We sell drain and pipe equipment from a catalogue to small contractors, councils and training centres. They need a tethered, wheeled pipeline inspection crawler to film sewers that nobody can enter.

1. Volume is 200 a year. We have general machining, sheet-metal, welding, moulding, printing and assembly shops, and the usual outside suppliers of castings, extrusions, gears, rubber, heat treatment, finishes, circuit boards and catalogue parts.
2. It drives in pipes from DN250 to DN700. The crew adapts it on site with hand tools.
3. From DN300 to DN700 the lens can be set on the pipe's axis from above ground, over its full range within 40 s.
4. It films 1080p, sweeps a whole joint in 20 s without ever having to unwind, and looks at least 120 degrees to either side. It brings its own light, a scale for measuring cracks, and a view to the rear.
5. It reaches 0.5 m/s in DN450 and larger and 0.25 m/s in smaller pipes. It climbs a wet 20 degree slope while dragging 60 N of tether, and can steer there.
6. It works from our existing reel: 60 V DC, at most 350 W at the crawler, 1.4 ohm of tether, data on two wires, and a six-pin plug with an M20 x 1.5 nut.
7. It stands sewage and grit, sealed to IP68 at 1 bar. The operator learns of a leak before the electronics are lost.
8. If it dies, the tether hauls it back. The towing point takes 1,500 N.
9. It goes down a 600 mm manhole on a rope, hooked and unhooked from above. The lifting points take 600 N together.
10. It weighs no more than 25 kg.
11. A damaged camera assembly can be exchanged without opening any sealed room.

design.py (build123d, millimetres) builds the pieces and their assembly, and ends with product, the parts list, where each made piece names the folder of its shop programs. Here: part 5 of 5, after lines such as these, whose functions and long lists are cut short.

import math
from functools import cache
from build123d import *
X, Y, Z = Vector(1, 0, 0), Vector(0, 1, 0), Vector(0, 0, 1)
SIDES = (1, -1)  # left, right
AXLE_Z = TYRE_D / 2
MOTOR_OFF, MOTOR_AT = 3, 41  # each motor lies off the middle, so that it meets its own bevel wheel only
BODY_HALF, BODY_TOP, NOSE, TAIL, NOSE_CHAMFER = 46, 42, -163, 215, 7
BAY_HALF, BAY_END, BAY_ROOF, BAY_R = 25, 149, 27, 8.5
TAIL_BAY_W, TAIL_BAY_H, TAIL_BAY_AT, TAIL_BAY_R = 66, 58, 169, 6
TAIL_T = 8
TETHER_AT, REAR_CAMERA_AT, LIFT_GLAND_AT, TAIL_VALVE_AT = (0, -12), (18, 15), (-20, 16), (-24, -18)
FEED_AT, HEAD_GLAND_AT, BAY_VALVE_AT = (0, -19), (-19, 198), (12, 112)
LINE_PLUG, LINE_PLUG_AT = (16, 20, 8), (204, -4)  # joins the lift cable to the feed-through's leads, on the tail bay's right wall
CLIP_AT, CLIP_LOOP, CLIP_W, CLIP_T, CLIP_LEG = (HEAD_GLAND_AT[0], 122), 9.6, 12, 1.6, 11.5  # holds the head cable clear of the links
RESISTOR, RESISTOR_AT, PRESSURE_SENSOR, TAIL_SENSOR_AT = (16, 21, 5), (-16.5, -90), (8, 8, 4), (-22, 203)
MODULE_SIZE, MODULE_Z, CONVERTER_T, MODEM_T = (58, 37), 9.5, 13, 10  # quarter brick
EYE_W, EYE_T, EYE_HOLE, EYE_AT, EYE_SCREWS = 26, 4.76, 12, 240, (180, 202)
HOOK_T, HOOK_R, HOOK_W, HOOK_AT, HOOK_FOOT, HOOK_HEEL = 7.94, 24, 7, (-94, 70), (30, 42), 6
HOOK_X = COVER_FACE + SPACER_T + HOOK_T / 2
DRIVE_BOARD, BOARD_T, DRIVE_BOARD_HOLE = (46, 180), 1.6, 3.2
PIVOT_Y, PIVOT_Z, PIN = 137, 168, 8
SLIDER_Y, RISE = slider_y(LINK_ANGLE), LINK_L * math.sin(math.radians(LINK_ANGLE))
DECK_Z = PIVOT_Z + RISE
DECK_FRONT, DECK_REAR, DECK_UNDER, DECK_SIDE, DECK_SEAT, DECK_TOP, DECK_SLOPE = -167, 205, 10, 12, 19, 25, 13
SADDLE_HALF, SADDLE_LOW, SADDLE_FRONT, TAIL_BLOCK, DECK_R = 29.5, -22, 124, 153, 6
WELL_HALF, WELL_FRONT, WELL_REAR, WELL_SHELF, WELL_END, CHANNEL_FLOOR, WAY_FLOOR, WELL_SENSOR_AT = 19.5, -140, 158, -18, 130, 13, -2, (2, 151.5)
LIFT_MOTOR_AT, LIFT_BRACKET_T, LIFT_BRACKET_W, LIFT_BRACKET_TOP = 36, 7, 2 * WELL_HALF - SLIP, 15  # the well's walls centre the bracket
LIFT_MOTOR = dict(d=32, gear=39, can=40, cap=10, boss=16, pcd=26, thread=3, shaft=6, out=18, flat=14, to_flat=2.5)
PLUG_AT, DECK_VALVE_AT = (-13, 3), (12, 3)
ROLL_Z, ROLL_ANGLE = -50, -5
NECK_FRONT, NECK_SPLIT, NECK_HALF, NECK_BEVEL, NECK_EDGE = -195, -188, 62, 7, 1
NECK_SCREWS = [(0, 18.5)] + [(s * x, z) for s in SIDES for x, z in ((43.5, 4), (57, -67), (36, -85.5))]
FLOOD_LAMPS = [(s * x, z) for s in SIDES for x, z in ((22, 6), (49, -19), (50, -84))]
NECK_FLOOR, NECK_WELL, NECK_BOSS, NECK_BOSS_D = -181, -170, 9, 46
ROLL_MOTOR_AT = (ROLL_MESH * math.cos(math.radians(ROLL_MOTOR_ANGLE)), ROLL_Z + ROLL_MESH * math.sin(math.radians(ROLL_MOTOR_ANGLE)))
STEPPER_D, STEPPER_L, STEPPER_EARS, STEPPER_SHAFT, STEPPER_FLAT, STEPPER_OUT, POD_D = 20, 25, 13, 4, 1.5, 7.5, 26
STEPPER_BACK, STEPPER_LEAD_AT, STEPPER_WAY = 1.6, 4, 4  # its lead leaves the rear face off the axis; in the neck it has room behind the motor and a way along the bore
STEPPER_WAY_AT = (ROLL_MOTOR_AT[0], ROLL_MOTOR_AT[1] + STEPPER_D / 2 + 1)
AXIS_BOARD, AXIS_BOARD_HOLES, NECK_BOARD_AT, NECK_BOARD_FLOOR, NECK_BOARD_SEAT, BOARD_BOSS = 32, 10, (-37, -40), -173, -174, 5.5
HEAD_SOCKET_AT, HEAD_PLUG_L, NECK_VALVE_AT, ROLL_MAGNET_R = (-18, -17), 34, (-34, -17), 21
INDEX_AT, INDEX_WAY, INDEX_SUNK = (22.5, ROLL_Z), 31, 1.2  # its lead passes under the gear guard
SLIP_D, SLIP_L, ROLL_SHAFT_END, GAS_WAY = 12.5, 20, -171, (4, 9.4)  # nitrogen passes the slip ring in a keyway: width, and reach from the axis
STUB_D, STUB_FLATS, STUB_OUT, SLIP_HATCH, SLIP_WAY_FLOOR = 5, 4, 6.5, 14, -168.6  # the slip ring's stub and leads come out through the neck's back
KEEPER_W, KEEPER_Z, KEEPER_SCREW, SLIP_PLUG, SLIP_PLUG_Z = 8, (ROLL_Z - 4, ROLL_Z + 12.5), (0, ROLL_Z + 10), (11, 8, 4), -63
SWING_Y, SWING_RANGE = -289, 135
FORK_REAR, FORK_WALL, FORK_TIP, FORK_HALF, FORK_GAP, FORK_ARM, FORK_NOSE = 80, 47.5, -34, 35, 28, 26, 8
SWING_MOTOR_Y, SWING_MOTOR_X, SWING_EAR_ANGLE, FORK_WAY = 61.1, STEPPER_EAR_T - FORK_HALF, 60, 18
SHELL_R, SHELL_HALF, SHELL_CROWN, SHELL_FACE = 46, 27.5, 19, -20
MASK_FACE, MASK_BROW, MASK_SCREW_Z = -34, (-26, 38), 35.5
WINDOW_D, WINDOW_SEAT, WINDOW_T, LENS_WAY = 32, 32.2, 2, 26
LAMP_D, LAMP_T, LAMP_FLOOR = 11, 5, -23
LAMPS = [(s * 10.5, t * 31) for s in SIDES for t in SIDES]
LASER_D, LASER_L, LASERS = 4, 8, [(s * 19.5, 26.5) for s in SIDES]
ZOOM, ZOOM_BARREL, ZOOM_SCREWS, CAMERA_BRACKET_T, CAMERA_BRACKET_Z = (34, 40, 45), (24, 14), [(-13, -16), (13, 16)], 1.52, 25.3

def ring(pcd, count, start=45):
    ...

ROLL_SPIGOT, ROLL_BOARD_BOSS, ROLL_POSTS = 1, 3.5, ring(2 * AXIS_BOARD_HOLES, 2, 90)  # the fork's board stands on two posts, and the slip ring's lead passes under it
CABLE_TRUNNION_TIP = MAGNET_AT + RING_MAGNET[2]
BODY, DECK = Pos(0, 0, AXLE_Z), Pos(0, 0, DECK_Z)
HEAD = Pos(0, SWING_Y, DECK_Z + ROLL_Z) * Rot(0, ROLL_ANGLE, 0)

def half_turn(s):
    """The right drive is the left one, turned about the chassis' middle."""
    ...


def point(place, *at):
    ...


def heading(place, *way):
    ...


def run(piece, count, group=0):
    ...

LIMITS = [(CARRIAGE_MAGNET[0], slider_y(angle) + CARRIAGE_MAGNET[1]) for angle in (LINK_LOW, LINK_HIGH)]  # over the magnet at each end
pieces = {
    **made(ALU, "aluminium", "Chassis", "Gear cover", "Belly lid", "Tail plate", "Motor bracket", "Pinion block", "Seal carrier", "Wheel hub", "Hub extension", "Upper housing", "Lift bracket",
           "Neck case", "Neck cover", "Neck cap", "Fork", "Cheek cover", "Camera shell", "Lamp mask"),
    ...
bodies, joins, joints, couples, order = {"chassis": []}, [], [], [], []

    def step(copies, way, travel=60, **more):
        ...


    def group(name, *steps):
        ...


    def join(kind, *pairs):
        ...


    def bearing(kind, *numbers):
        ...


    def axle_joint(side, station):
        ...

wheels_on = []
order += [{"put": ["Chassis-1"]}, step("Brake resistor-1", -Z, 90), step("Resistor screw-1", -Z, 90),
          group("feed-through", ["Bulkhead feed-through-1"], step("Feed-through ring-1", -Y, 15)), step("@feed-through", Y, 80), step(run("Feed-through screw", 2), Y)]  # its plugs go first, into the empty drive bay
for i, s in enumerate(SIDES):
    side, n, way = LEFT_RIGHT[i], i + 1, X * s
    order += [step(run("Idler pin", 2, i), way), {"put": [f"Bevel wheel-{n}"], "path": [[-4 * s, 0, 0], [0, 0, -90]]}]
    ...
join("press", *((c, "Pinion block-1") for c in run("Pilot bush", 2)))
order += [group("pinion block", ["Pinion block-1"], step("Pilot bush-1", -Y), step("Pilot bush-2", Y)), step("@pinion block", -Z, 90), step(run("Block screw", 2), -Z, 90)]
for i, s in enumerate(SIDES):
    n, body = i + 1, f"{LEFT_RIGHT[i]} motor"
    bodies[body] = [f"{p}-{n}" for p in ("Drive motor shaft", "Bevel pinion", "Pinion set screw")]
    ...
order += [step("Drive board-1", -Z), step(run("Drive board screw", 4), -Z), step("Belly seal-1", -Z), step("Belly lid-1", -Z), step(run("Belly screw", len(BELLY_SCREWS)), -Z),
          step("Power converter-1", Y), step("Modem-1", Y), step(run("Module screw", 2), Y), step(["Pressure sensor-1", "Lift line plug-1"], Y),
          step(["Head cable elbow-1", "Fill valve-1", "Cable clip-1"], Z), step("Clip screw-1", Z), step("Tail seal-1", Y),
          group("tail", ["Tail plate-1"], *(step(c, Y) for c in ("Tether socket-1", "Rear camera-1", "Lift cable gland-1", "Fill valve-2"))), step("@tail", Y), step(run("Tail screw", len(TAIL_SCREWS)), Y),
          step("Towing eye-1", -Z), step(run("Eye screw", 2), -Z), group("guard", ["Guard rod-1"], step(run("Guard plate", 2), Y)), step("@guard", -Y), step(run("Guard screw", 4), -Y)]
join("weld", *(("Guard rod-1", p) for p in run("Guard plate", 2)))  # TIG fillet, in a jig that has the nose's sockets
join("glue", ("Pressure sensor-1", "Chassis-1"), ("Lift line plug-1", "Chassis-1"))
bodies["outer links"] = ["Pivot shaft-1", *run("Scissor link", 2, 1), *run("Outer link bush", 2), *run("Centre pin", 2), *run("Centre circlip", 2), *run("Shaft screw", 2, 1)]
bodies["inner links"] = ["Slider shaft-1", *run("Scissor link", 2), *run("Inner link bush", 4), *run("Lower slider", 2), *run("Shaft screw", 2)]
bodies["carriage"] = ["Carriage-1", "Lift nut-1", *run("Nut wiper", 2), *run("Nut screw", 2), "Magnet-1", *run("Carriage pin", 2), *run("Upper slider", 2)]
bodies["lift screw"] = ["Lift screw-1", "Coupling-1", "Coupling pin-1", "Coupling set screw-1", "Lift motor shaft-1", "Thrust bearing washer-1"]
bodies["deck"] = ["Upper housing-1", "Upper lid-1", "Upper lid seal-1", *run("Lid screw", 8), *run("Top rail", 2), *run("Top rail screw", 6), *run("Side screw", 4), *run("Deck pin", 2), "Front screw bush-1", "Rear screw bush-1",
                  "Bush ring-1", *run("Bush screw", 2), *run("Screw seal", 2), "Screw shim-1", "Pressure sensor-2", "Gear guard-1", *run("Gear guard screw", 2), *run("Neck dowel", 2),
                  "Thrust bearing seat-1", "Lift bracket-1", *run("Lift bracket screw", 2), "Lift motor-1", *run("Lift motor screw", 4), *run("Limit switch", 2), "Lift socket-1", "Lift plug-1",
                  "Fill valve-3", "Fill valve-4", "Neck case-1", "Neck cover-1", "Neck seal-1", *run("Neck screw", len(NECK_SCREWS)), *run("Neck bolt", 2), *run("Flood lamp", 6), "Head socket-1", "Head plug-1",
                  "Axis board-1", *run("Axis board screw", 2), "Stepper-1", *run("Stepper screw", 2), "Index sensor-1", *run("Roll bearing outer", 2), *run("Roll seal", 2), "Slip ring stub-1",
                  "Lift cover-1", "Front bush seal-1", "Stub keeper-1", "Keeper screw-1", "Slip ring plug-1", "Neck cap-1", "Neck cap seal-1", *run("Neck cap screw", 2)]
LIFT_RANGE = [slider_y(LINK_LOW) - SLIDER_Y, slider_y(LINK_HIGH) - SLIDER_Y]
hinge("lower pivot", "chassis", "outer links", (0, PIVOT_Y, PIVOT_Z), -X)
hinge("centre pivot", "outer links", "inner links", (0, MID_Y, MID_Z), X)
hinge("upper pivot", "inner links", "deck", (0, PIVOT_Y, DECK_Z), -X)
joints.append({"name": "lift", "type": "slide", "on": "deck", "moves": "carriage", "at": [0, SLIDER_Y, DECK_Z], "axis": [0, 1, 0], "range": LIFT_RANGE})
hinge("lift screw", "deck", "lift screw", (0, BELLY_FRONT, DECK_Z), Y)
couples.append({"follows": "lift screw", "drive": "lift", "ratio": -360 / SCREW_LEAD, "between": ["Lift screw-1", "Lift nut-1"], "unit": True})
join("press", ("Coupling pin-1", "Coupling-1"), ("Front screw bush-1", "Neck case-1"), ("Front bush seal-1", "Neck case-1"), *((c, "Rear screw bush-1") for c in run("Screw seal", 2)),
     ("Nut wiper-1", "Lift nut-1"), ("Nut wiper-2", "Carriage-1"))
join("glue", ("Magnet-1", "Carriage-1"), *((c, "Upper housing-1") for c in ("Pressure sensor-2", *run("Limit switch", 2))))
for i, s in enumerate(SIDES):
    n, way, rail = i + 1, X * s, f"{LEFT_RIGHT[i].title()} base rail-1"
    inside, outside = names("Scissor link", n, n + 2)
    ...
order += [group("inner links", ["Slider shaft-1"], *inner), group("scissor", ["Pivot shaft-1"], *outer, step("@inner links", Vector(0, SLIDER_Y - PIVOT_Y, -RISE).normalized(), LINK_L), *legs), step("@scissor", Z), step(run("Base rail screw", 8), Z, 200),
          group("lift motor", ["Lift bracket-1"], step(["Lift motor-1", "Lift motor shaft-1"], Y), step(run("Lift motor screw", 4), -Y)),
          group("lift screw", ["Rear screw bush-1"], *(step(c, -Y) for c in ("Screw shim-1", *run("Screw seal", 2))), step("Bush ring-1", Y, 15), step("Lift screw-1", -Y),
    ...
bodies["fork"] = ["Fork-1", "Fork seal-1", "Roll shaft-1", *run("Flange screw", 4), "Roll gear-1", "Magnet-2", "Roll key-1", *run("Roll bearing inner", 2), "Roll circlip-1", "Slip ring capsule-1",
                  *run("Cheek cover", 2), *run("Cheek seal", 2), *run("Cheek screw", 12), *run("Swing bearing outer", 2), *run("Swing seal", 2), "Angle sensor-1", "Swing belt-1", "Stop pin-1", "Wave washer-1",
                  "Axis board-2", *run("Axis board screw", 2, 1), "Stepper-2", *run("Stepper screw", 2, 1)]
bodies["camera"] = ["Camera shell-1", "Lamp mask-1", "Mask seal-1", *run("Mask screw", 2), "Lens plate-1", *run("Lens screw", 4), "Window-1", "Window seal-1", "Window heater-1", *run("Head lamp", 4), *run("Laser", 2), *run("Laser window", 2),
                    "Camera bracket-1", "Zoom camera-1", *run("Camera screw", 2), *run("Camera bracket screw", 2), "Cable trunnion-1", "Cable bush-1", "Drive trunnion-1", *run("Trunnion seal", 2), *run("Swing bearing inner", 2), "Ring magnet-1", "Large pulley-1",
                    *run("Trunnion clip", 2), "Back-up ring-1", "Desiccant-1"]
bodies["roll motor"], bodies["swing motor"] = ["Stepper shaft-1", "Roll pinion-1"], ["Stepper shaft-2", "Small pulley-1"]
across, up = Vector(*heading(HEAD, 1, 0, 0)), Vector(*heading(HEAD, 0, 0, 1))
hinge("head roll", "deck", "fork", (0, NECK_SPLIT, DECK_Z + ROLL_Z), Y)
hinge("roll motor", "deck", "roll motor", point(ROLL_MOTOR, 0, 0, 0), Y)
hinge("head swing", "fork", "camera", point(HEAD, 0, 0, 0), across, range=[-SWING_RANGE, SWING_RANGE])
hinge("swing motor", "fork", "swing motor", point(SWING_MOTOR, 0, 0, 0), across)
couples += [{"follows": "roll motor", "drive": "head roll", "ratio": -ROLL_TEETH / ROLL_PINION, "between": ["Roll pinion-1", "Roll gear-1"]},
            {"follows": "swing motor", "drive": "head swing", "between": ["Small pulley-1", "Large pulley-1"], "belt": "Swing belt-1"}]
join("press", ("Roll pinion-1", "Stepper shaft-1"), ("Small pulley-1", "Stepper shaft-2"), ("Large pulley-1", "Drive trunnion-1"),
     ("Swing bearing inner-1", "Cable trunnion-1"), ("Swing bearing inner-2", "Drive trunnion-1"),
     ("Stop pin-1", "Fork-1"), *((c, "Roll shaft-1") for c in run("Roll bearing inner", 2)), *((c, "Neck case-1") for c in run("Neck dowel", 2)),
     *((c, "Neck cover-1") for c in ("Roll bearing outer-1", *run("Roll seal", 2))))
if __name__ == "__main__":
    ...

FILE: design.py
    join("glue", ("Magnet-2", "Roll gear-1"), ("Index sensor-1", "Neck case-1"), ("Angle sensor-1", "Fork-1"), ("Ring magnet-1", "Cable trunnion-1"), ("Cable bush-1", "Cable trunnion-1"), ("Window heater-1", "Window-1"),
         ("Desiccant-1", "Camera shell-1"), ("Slip ring plug-1", "Neck case-1"), ("Slip ring capsule-1", "Roll shaft-1"))  # the capsule by a spot on the key's side, clear of the gas way
    join("glue", *((c, "Neck cover-1") for c in run("Flood lamp", 6)), *((c, "Lamp mask-1") for c in run("Head lamp", 4) + run("Laser", 2) + run("Laser window", 2)))  # potted in epoxy
    order += [group("zoom", ["Zoom camera-1"], step("Camera bracket-1", -Y), step(run("Camera screw", 2), -Y)),
              group("window", ["Window-1"], step("Window heater-1", Y)),
              group("mask", ["Lamp mask-1"], step(run("Head lamp", 4) + run("Laser window", 2), -Y), step(run("Laser", 2), Y), step("Window seal-1", -Y), step("@window", -Y), step("Lens plate-1", -Y), step(run("Lens screw", 4), -Y)),
              group("roll shaft", ["Roll shaft-1"], step(["Slip ring capsule-1", "Slip ring stub-1"], Y), step("Axis board-2", -Y), step(run("Axis board screw", 2, 1), -Y)),  # the capsule's front plug goes through the bore and into the board
              group("neck cover", ["Neck cover-1"], step("Roll seal-1", -Y), step("Roll seal-2", -Y), step(bearing("Roll", 1), Y), step(run("Flood lamp", 6), -Y)),
              *(group(f"{name} trunnion", [f"{name.title()} trunnion-1"], *(step(c, across * -s, 20) for c in (bearing("Swing", n), *rings, f"Swing seal-{n}", f"Trunnion seal-{n}")), step(ends, across * s, 30))
                for name, n, s, rings, ends in (("cable", 1, 1, ["Back-up ring-1"], ["Ring magnet-1", "Cable bush-1"]), ("drive", 2, -1, [], ["Large pulley-1"]))),
              group("swing belt", ["Small pulley-1"], {"put": ["Swing belt-1"], "path": [[0, 25, 0], heading(HEAD, -20, 0, 0)]}),  # looped over the flanges while it is slack
              group("roll gear", ["Roll gear-1"], step("Magnet-2", Y)),
              group("roll motor", ["Stepper-1", "Stepper shaft-1"], step("Roll pinion-1", -Y)),
              group("neck", ["Neck case-1"], step(["Head socket-1", "Fill valve-4", "Front screw bush-1"], Y), step("Front bush seal-1", Y), step(run("Neck dowel", 2), -Y), step("Axis board-1", -Y), step(run("Axis board screw", 2), -Y), step("Index sensor-1", -Y),
                    step("Slip ring plug-1", Y),  # its lead is laid through the hatch, stuck down in its way and plugged into the board, before the gear guard covers it
                    step("@roll motor", -Y), step(run("Stepper screw", 2), -Y), step("Gear guard-1", -Y), step(run("Gear guard screw", 2), -Y), step("Neck seal-1", -Y)),
              group("head", ["Fork-1"], step("Camera shell-1", -Y, 100), step("Wave washer-1", across), step("@cable trunnion", across), step("@drive trunnion", -across), step(run("Trunnion clip", 2), -Y),
                    step("Stop pin-1", -across), step("Angle sensor-1", across), step("Desiccant-1", -Y),
                    step("@zoom", -Y, 80),  # its leads pass the cable bush with their contacts crimped on, and get their plugs' housings afterwards
                    step(run("Camera bracket screw", 2), -Y), step("Mask seal-1", -Y), step("@mask", -Y), step(run("Mask screw", 2), -Y),
                    step(["Stepper-2", "Stepper shaft-2"], -across), step("@swing belt", -across), step(run("Stepper screw", 2, 1), -across),
                    step("Fork seal-1", Y), step("@roll shaft", Y), step(run("Flange screw", 4), Y),  # the fork's leads are plugged in first, and their slack drawn back under the cheek covers
                    *(c for i, s in enumerate(SIDES) for c in (step(f"Cheek seal-{i + 1}", across * s), step(f"Cheek cover-{i + 1}", across * s), step(run("Cheek screw", 6, i), across * s))),
                    step("@neck cover", Y), step("Roll key-1", across, 8), step("@roll gear", Y), step(bearing("Roll", 2), Y), step("Roll circlip-1", Y),
                    step("@neck", Y), step(run("Neck screw", len(NECK_SCREWS)), -Y, 20),  # the stub and its plug come out at the hatch, where they are keyed and plugged in in plain view
                    {"put": ["Stub keeper-1"], "path": [[0, 0, 8], [0, 30, 0]]}, step("Keeper screw-1", Y), step("Neck cap seal-1", Y), step("Neck cap-1", Y), step(run("Neck cap screw", 2), Y)),
              step("@head", -Y), step(run("Neck bolt", 2), Z), *(step(run("Top rail screw", 3, i)[0], X * s) for i, s in enumerate(SIDES)),
              {"put": ["Head plug-1"], "path": [[0, 9, 0], [0, 0, -20], [-70, 0, 0]]}, step("Lift plug-1", Y), step("Tether plug-1", Y), *wheels_on]

    # ---- cables
    # Left and right motor (24 V, 5.5 A, Hall sensors): three half bridges each on the drive board, by their own leads. The 9 A peak flows in the windings
    #   at low speed; the controller holds what the board draws to 12.5 A.
    # Braking: a comparator on the drive board, which needs only the rail, switches the brake resistor in at 27 V (60 W; a 20 degree descent returns 46).
    #   Without power the wheels run free, so that the reel can hold the crawler by its tether and haul it back; what they generate goes the same way.
    # Lift motor (24 V, 1.7 A), its encoder and both limit switches: the drive board's lift bridge and inputs, by the lift cable.
    #   The bridge limits it to 1.03 A, 1.2 N m: stalled on a clean thread it pushes 1400 N, which bends the raised links with 162 MPa.
    #   A shunt tells the controller the current, and it stops the lift at half as much again as the height needs.
    #   The switches are Hall sensors that see the carriage's magnet through the floor, 3 before each stop; the encoder counts the rest.
    #   All Hall and encoder outputs are open drain, pulled up to 3.3 V and filtered.
    # Nitrogen: pressure sensors on the drive board (drive bay) and the axis boards (head), in the tail bay (by the serial lead) and in the lift's well (by the lift cable).
    #   The head is one room behind the neck's valve: the gas passes the slip ring in the roll shaft's keyway, and both hollow trunnions into the camera's shell.
    # Tilt: an accelerometer on the drive board gives gradient and roll; the one on the fork's board gives the horizon.
    # Roll stepper, roll index and flood lamps (24 V, 0.6 A): the neck's axis board, fed by the head cable through its plug.
    # Swing stepper, swing sensor, head lamps, heater and lasers (24 V, 0.4 A): the fork's axis board, fed through the slip ring.
    #   The lasers lie in series behind a resistor. One stepper runs at a time, so the head draws under 1 A.
    # Zoom camera and rear camera: the modem's switch. The zoom camera's two pairs pass trunnion, slip ring and head cable, and cross both axis boards from plug to plug. There is no fan.
    def cable(d, finish, *runs):
        """runs: (body, place, points); the direction at each point is that of its neighbours."""
        spots = [(body, Vector(*point(place, *p))) for body, place, points in runs for p in points]
        ways = [(spots[min(k + 1, len(spots) - 1)][1] - p).normalized() + (p - spots[max(k - 1, 0)][1]).normalized() if 0 < k < len(spots) - 1 else (spots[1][1] - p if k == 0 else p - spots[k - 1][1]) for k, (_, p) in enumerate(spots)]
        return {"d": d, "finish": finish, "through": [[body, list(p), [round(v, 3) for v in w.normalized()]] for (body, p), w in zip(spots, ways)]}

    def coil(start, end, d, turns, toward):
        """Points of a cable's retractile coil, which begins on the side that toward gives."""
        way = Vector(end) - Vector(start)
        plane = Plane(start, x_dir=toward, z_dir=way)
        return [tuple(plane.from_local_coords((u, v, way.length * k / (4 * turns)))) for k, (u, v) in enumerate((ring(d, 4, 0) * (turns + 1))[:4 * turns + 1])]

    def spiral(x):
        """A turn and a half of slack round the hollow trunnion, which winds and unwinds as the camera swings."""
        return [(x, r * math.cos(a), r * math.sin(a)) for r, a in ((13 - 1.2 * k, math.pi * (k + 1) / 2) for k in range(7))]

    ORANGE, BLACK, RED, GREY = "#f26a1b plastic", "black rubber", "red plastic", "grey plastic"
    fixed, deck, fork, camera = (lambda *points, b=b, p=p: (b, p, points) for b, p in (("chassis", BODY), ("deck", DECK), ("fork", HEAD), ("camera", HEAD)))
    PAIR = ((1.7, GREY, 0.65), (1.2, BLACK, -0.85))  # in the head: the bundle of 24 V and data, and the 0 V return beside it
    (gx, gz), (hx, hy), (nx, nz), (bx, bz) = LIFT_GLAND_AT, HEAD_GLAND_AT, HEAD_SOCKET_AT, NECK_BOARD_AT
    MODEM_FACE, BOARD_FACE, NECK_WIRES, PLUG_END = TAIL_BAY_AT + CONVERTER_T + MODEM_T, -BAY_ROOF - 7, NECK_FLOOR - 3.5, TAIL + TAIL_T + 94
    NECK_PLUGS, FORK_PLUGS = NECK_BOARD_SEAT - BOARD_T - 4, FORK_REAR - ROLL_BOARD_BOSS - BOARD_T - 4  # the mouths of the boards' sockets
    LIFT_MOTOR_END, CLIP_Z = LIFT_MOTOR_AT + sum(LIFT_MOTOR[k] for k in ("gear", "can", "cap")), BODY_TOP + CLIP_LOOP / 2
    neck_plug = lambda u, v: [(bx + u, NECK_PLUGS, bz - v), (bx + u, NECK_WIRES + 1.5, bz - v)]
    fork_plug = lambda u, v: [(-u, FORK_PLUGS, v), (-u, FORK_PLUGS - 3, v)]
    MODULE_LOW, (py, pz), PLUG_SIDE = MODULE_Z - MODULE_SIZE[1] / 2 - 0.5, LINE_PLUG_AT, LINE_PLUG[2] / 2 - TAIL_BAY_W / 2
    FLAT_PAIR, SLIP_LEAD, UNDER_BOARD = ((GREY, 0.6), (BLACK, -0.6)), SLIP_WAY_FLOOR - 0.6, FORK_REAR - (ROLL_SPIGOT + ROLL_BOARD_BOSS) / 2
    # The head cable's coil of 6 turns is 30 long when shut: 38 with the lift folded, 79 here, 120 raised. So it always pulls the cable taut from the clip.
    HEAD_COIL, COIL_D, COIL_TURNS, COIL_AT = 79, 15, 6, 8
    clip_end, plug_end = Vector(hx, CLIP_AT[1] - 7, AXLE_Z + CLIP_Z - DECK_Z), Vector(nx, DECK_FRONT + HEAD_PLUG_L, nz)
    taut = (clip_end - plug_end).normalized()
    upward = X.cross(taut).normalized()
    rim = (upward + upward.cross(taut)).normalized()  # the coil hangs below the cable and inboard of it
    coil_end = lambda far: plug_end + taut * far - rim * COIL_D / 2
    (wx, wz), STEPPER_END = STEPPER_WAY_AT, NECK_FLOOR + STEPPER_L
    OVER_THE_GEARS = [(-30, NECK_WIRES, -11), (0, NECK_WIRES, -4), (30, NECK_WIRES, -8), (39, NECK_WIRES, -24)]
    cables = [
        cable(15, "white plastic", fixed((0, PLUG_END, TETHER_AT[1]), (0, PLUG_END + 30, TETHER_AT[1] - 3), (-25, 450, -70), (-60, 560, -100), (-75, 680, -105))),  # the tether's sleeve
        cable(3, RED, fixed((0, TAIL - 6, TETHER_AT[1]), (0, TAIL - 14, TETHER_AT[1] - 1), (4, MODEM_FACE - 3, -15), (12, TAIL_BAY_AT + 9, MODULE_LOW - 1))),  # 60 V to the converter
        cable(2, RED, fixed((-20, TAIL_BAY_AT + 7, MODULE_LOW), (-20, TAIL_BAY_AT + 13, MODULE_LOW - 6), (-20, TAIL_BAY_AT + 19, MODULE_LOW))),  # 24 V to the modem
        cable(2, GREY, fixed((-4, TAIL - 6, TETHER_AT[1] + 3), (-4, TAIL - 12, -6), (-4, MODEM_FACE, -2))),  # data to the modem
        cable(2, GREY, fixed((REAR_CAMERA_AT[0], TAIL - 14, REAR_CAMERA_AT[1]), (REAR_CAMERA_AT[0] - 2, MODEM_FACE, REAR_CAMERA_AT[1] - 1))),  # rear camera
        cable(4, RED, fixed((0, TAIL_BAY_AT + 11, MODULE_LOW - 1), (0, TAIL_BAY_AT + 5, FEED_AT[1] + 1), (0, TAIL_BAY_AT - 8, FEED_AT[1]), (0, BAY_END - 1, FEED_AT[1]), (-5, 128, -28), (-13, 108, -31), (-13, DRIVE_BOARD[1] / 2, -31))),  # 24 V to the drive board
        cable(2, GREY, fixed((3, MODEM_FACE, MODULE_LOW + 3), (3, MODEM_FACE + 2, MODULE_LOW - 3), (2, TAIL_BAY_AT + 5, FEED_AT[1] - 1), (2, BAY_END - 1, FEED_AT[1] - 1), (-8, 125, -34), (-19, 95, -39), (-19, 40, -39), (-15, 17, BOARD_FACE))),  # serial line
        *[cable(4, BLACK, ("chassis", half_turn(s), [(MOTOR_OFF + 8, -135, -15), (MOTOR_OFF + 6, -128, -27), (-7, -108, -31), (-7, -DRIVE_BOARD[1] / 2, -31)])) for s in SIDES],  # drive motors
        *[cable(2.5, GREY, fixed((-10, -s * 133, -12), (-14, -s * 128, -26), (-20, -s * 100, -36), (-20, -s * 50, -37), (-14, -s * 24, BOARD_FACE + 1))) for s in SIDES],  # their Hall sensors
        cable(2.5, BLACK, fixed((17, 8, BOARD_FACE - 2), (19, 40, -39), (19, 95, -39), (8, 125, -34), (-2, BAY_END - 1, FEED_AT[1] - 1), (-2, TAIL_BAY_AT + 5, FEED_AT[1] - 1), (-14, MODEM_FACE, -22), (PLUG_SIDE + 2, py - 3, -21), (PLUG_SIDE, py, pz - LINE_PLUG[1] / 2))),  # lift lines to their plug
        cable(2, RED, fixed((17, -8, BOARD_FACE - 2), (19, 4, -39.5), (19, 40, -39))),  # the lift motor's pair, into those lines
        cable(2.5, BLACK, fixed((PLUG_SIDE, py, pz + LINE_PLUG[1] / 2), (PLUG_SIDE + 2, py + 1, gz - 3), (gx - 1, TAIL - 6, gz), (gx, TAIL, gz))),  # and on to their gland
        cable(6, ORANGE, fixed((gx, TAIL, gz), (gx, TAIL + 28, gz), (gx + 1, 259, gz + 10), *coil((-26, 262, 45), (-26, 262, 98), 20, 6, X), (-34, 268, 108), (-45, 259, 124)),
              deck((-48, 247, -66), (-45, 238, -48), (-40.5, 235.7, -37))),  # lift cable; its coil, 53 long here, stretches to 122 at full lift, and lies behind the rear wheel
        cable(2, RED, fixed((RESISTOR_AT[0] - 3, RESISTOR_AT[1] - RESISTOR[1] / 2, BAY_ROOF - 3), (-21.5, -108, 16), (-22, -114, -8), (-17, -112, -24), (-2, -106, -37), (11, -100, -34), (12.7, -90, -31.5), (12.7, -83, -31.5))),  # brake resistor, twin lead
        cable(1.5, GREY, fixed((TAIL_SENSOR_AT[0], TAIL_SENSOR_AT[1] - 4, -27), (-19, MODEM_FACE + 1, -26.5), (-8, TAIL_BAY_AT + 14, -25), (2, TAIL_BAY_AT + 5, FEED_AT[1] - 1))),  # the tail's pressure sensor, into the serial lead
        cable(1.5, GREY, deck((PLUG_AT[0], DECK_REAR - 9, PLUG_AT[1] - 1), (PLUG_AT[0], WELL_REAR, PLUG_AT[1] - 1), (-9, WELL_SENSOR_AT[1] + 1, 1), (WELL_SENSOR_AT[0] - 4, WELL_SENSOR_AT[1], 0))),  # the well's pressure sensor
        cable(4, BLACK, deck((PLUG_AT[0], DECK_REAR - 9, PLUG_AT[1]), (PLUG_AT[0], WELL_REAR, PLUG_AT[1]), (-11, TAIL_BLOCK - 2, 8), (-9, TAIL_BLOCK - 7, 16), (-6, 136, 16), (-3, LIFT_MOTOR_END + 3, 15), (0, LIFT_MOTOR_END, 8))),  # lift motor and encoder
        *[cable(1.5, GREY, deck((PLUG_AT[0], DECK_REAR - 9, PLUG_AT[1] + 1), (PLUG_AT[0], WELL_REAR, PLUG_AT[1] + 1), (-4, TAIL_BLOCK - 6, 14), (9, 125, 16.5), (10, 112, 17), (10, 40, 17), (10, y + 22, 17), (11, y + 10, 16.5), (x, y + 1.5, CHANNEL_FLOOR + 1))) for x, y in LIMITS],  # limit switches
        cable(3, GREY, fixed((hx + 4, MODEM_FACE, 16), (hx, hy, 24), (hx, hy, BODY_TOP))),  # modem and 24 V to the elbow
        cable(5, ORANGE, fixed((hx, hy - 11, BODY_TOP + 7), (hx, 165, BODY_TOP + 4), (hx, PIVOT_Y, BODY_TOP + 3), (hx, CLIP_AT[1] + 4, CLIP_Z), (hx, CLIP_AT[1] - 7, CLIP_Z), (hx, CLIP_AT[1] - 15, CLIP_Z + 3), (hx, CLIP_AT[1] - 27, CLIP_Z + 11)),
              deck(plug_end + taut * (HEAD_COIL + 3 * COIL_AT), plug_end + taut * (HEAD_COIL + 2 * COIL_AT), *coil(coil_end(COIL_AT + HEAD_COIL), coil_end(COIL_AT), COIL_D, COIL_TURNS, rim), plug_end)),

        cable(3, GREY, deck((nx, DECK_FRONT - 8, nz), (nx, NECK_FLOOR, nz), (nx - 6, NECK_WIRES - 0.5, nz), (-40, NECK_WIRES - 0.5, -20), (-50, NECK_WIRES - 0.5, -31), *neck_plug(-13, 0)[::-1])),  # to the neck's board
        cable(1.5, BLACK, deck(*neck_plug(-8.6, -12.7), *OVER_THE_GEARS[:2], (14, NECK_WIRES + 1, -8), *[(wx, y, wz + 0.5) for y in (NECK_FLOOR - 0.5, NECK_FLOOR + 3, STEPPER_END - 5, STEPPER_END - 1.5)],
                               *[(wx, STEPPER_END + STEPPER_BACK / 2, z) for z in (wz - 1.5, wz - 3, ROLL_MOTOR_AT[1] + STEPPER_LEAD_AT)])),  # roll stepper: along its way, and round to its rear face
        cable(1, GREY, deck(*neck_plug(8.6, -12.7), *OVER_THE_GEARS, (37, NECK_WIRES + 1, -46), (INDEX_WAY + 1, NECK_FLOOR + 0.2, ROLL_Z), (INDEX_WAY - 2, NECK_FLOOR + 0.6, ROLL_Z), (INDEX_AT[0] + 1.5, NECK_FLOOR + 0.6, ROLL_Z))),  # roll index
        *[cable(1.6, GREY, deck(*neck_plug(-8.6, 12.2), *([(-40, NECK_WIRES - 1, -36)] if x > 0 or z > ROLL_Z else []), *(OVER_THE_GEARS[:2 if z > 0 else 3 if z > ROLL_Z else 4] if x > 0 else []),
                             *([(math.copysign(42, x), NECK_WIRES, -68)] if z < ROLL_Z else []), (x, NECK_SPLIT + 3, z), (x, NECK_SPLIT, z))) for x, z in FLOOD_LAMPS],  # flood lamps, twin leads
        *[cable(1, colour, deck(*neck_plug(-7.6, -z), (-38, NECK_WIRES + 2, z - 44), (-31, NECK_FLOOR + 2.5, ROLL_Z + z), (-24, NECK_FLOOR + 3, ROLL_Z + z), (-20, NECK_FLOOR + 4.5, ROLL_Z + z), (-19.5, NECK_WELL - 1.5, ROLL_Z + z),
                                (-17, SLIP_LEAD, ROLL_Z + z), (-12, SLIP_LEAD, ROLL_Z + z), (-7, SLIP_LEAD, ROLL_Z + z), (-5.6, DECK_FRONT, ROLL_Z + z), (z - 5.6, DECK_FRONT + 3, ROLL_Z - 4), (z - 3.5, DECK_FRONT + 3, SLIP_PLUG_Z + SLIP_PLUG[1] / 2)))
          for colour, z in FLAT_PAIR],  # the flat lead: under the gear guard's floor and through the hatch to the slip ring's plug
        *[cable(1, colour, deck((z, ROLL_SHAFT_END + STUB_OUT, ROLL_Z), (z + 0.5, DECK_FRONT + 6, ROLL_Z - 3), (z + 2, DECK_FRONT + 3, SLIP_PLUG_Z + SLIP_PLUG[1] / 2))) for colour, z in FLAT_PAIR],  # from the stub to that plug
        *[cable(d, colour, fork((0, ROLL_SHAFT_END - SLIP_L - SWING_Y, z), (-1, FORK_REAR + 5, z), (2, UNDER_BOARD + 1.5, z), (7, UNDER_BOARD, z), (16.5, UNDER_BOARD, z), (19.5, 73.5, z), (19, 67, z), (15, 65, z), *fork_plug(-13, z)[::-1]))
          for d, colour, z in PAIR],  # from the slip ring under the fork's board and round its edge
        cable(1.5, BLACK, fork(*fork_plug(-8.6, -12.7), (3, 64, -9), (-4, SWING_MOTOR_Y, -5), (SWING_MOTOR_X + STEPPER_L, SWING_MOTOR_Y, -STEPPER_LEAD_AT))),  # swing stepper
        cable(1, GREY, fork(*fork_plug(8.6, -12.7), (-2, 64, -14), (12, 60, -8), (22, 59, -4), (33, 58, -3), (37, 46, 2), (37, 14, 11.5), (FORK_HALF + 1, 2, 11.5))),  # swing sensor
        cable(1.2, GREY, fork(*fork_plug(-8.6, 12.2), (13, 63, 7), (20, SWING_MOTOR_Y, 1))),  # lamps, heater and lasers, into the bundle
        *[cable(d, colour, fork(*fork_plug(-7.6, z), (12, 63, z - 2), (20, SWING_MOTOR_Y, z), (33, 60, z), (40 + z, 50, 5), (41.6 + z, 30, 9), (41.6 + z, 16, 12), *spiral(41.6 + z)),
                camera((41.6 + z, 0, z - 1.5), (CABLE_TRUNNION_TIP - 1, 0, z), (30, 0, z), (21, 0, z), (18.8, 0.5, z), (18.2, 3, z), (18.3, 10, z), (18.5, 24, z), (ZOOM[0] / 2, 28, z))) for d, colour, z in PAIR],  # to the camera, loose in the trunnion's bush, so that the gas passes
        *[cable(0.8, colour, camera((ZOOM[0] / 2, -4, off), (18.5, -9, off), (18.5, -17.5, 0.4 * z + off), (x + off, -18, z), (x + off, y, z))) for colour, off in ((RED, 0.45), (BLACK, -0.45)) for x, y, z in
          [(x, LAMP_FLOOR, math.copysign(27, z)) for x, z in LAMPS] + [(x, SHELL_FACE - 0.5, z) for x, z in LASERS] + [(0, MASK_FACE + WINDOW_T + 0.3, 12.5)]],  # lamps, lasers and heater, spliced to the bundle at the camera's side
    ]

    RAISE = [{"move": {"lift": LIFT_RANGE[0]}, "seconds": 0.8}, {"light": True, "seconds": 0.2}, {"move": {"roll": 400}, "seconds": 1.5}, {"move": {"lift": LIFT_RANGE[1]}, "seconds": 1.3}]
    product = {
        "name": "Wheeled pipeline inspection crawler", "yearly": 200, "pieces": pieces, "bodies": bodies, "joins": joins, "joints": joints, "couples": couples,
        "loops": [{"between": ["chassis", "inner links"], "type": "slot", "along": [0, 1, 0], "at": [0, SLIDER_Y, PIVOT_Z], "axis": [1, 0, 0]},
                  {"between": ["outer links", "carriage"], "at": [0, SLIDER_Y, DECK_Z], "axis": [1, 0, 0]}],
        "stops": [{"joint": "lift", "at": LIFT_RANGE[0], "between": ["Upper housing-1", "Pivot shaft-1"]}, {"joint": "lift", "at": LIFT_RANGE[1], "between": ["Carriage-1", "Rear screw bush-1"]},
                  *({"joint": "head swing", "at": s * SWING_RANGE, "between": ["Camera shell-1", "Stop pin-1"]} for s in SIDES)],
        "rolls": {"along": [0, -1, 0], "wheels": [[axle_joint(i, j), f"Tyre-{2 * i + j // 2 + 1}"] for i in (0, 1) for j in (0, 2)]},
        "drives": [*({"joint": axle_joint(i, 0), "by": [f"Drive motor-{i + 1}", f"Drive motor shaft-{i + 1}"], "rated": 15, "peak": 24, "speed": 276} for i in (0, 1)),  # 8.5 N m x 2 x 0.9
                   {"joint": "lift", "by": ["Lift motor-1", "Lift motor shaft-1"], "rated": 1050, "peak": 1400, "speed": 4.3},  # the bridge's 1.2 N m, less 0.1 for seals and wipers, at a friction of 0.15 and 0.10
                   {"joint": "head roll", "by": ["Stepper-1", "Stepper shaft-1"], "rated": 0.83, "peak": 1.15, "speed": 21},  # the steppers' clutches set both peaks
                   {"joint": "head swing", "by": ["Stepper-2", "Stepper shaft-2"], "rated": 0.47, "peak": 0.66, "speed": 39}],  # 52 N at most on a belt that bears 67
        "tools": [{"on": "Window-1", "at": point(HEAD, 0, MASK_FACE, 0), "payload_kg": 0}],  # the camera is the only payload
        "cables": cables, "order": order,
        "show": [*RAISE, {"move": {"head swing": 90}, "seconds": 0.7}, {"move": {"head roll": 360}, "seconds": 1.8}, {"move": {"head swing": -60}, "seconds": 0.7}, {"move": {"head swing": 0, "lift": 0}, "seconds": 0.7}],
        "spec": {"grams": 25000, "size": [363, None, 354], "volts": 60, "watts": 350, "ip": 68, "hot": {"Window heater-1": 30},
                 "loads": [{"on": "Towing eye-1", "newtons": 1500, "way": [0, 1, 0], "at": [0, EYE_AT + EYE_HOLE / 2, AXLE_Z - BODY_TOP - EYE_T / 2]},  # the tether's 150 kg
                           *({"on": f"Hook-{i + 1}", "newtons": 300, "way": [0, 0, 1], "at": [s * HOOK_X, HOOK_AT[0], AXLE_Z + HOOK_AT[1] + HOOK_R - HOOK_W]} for i, s in enumerate(SIDES)),
                           {"in": "Chassis-1", "bar": 1}]},
    }
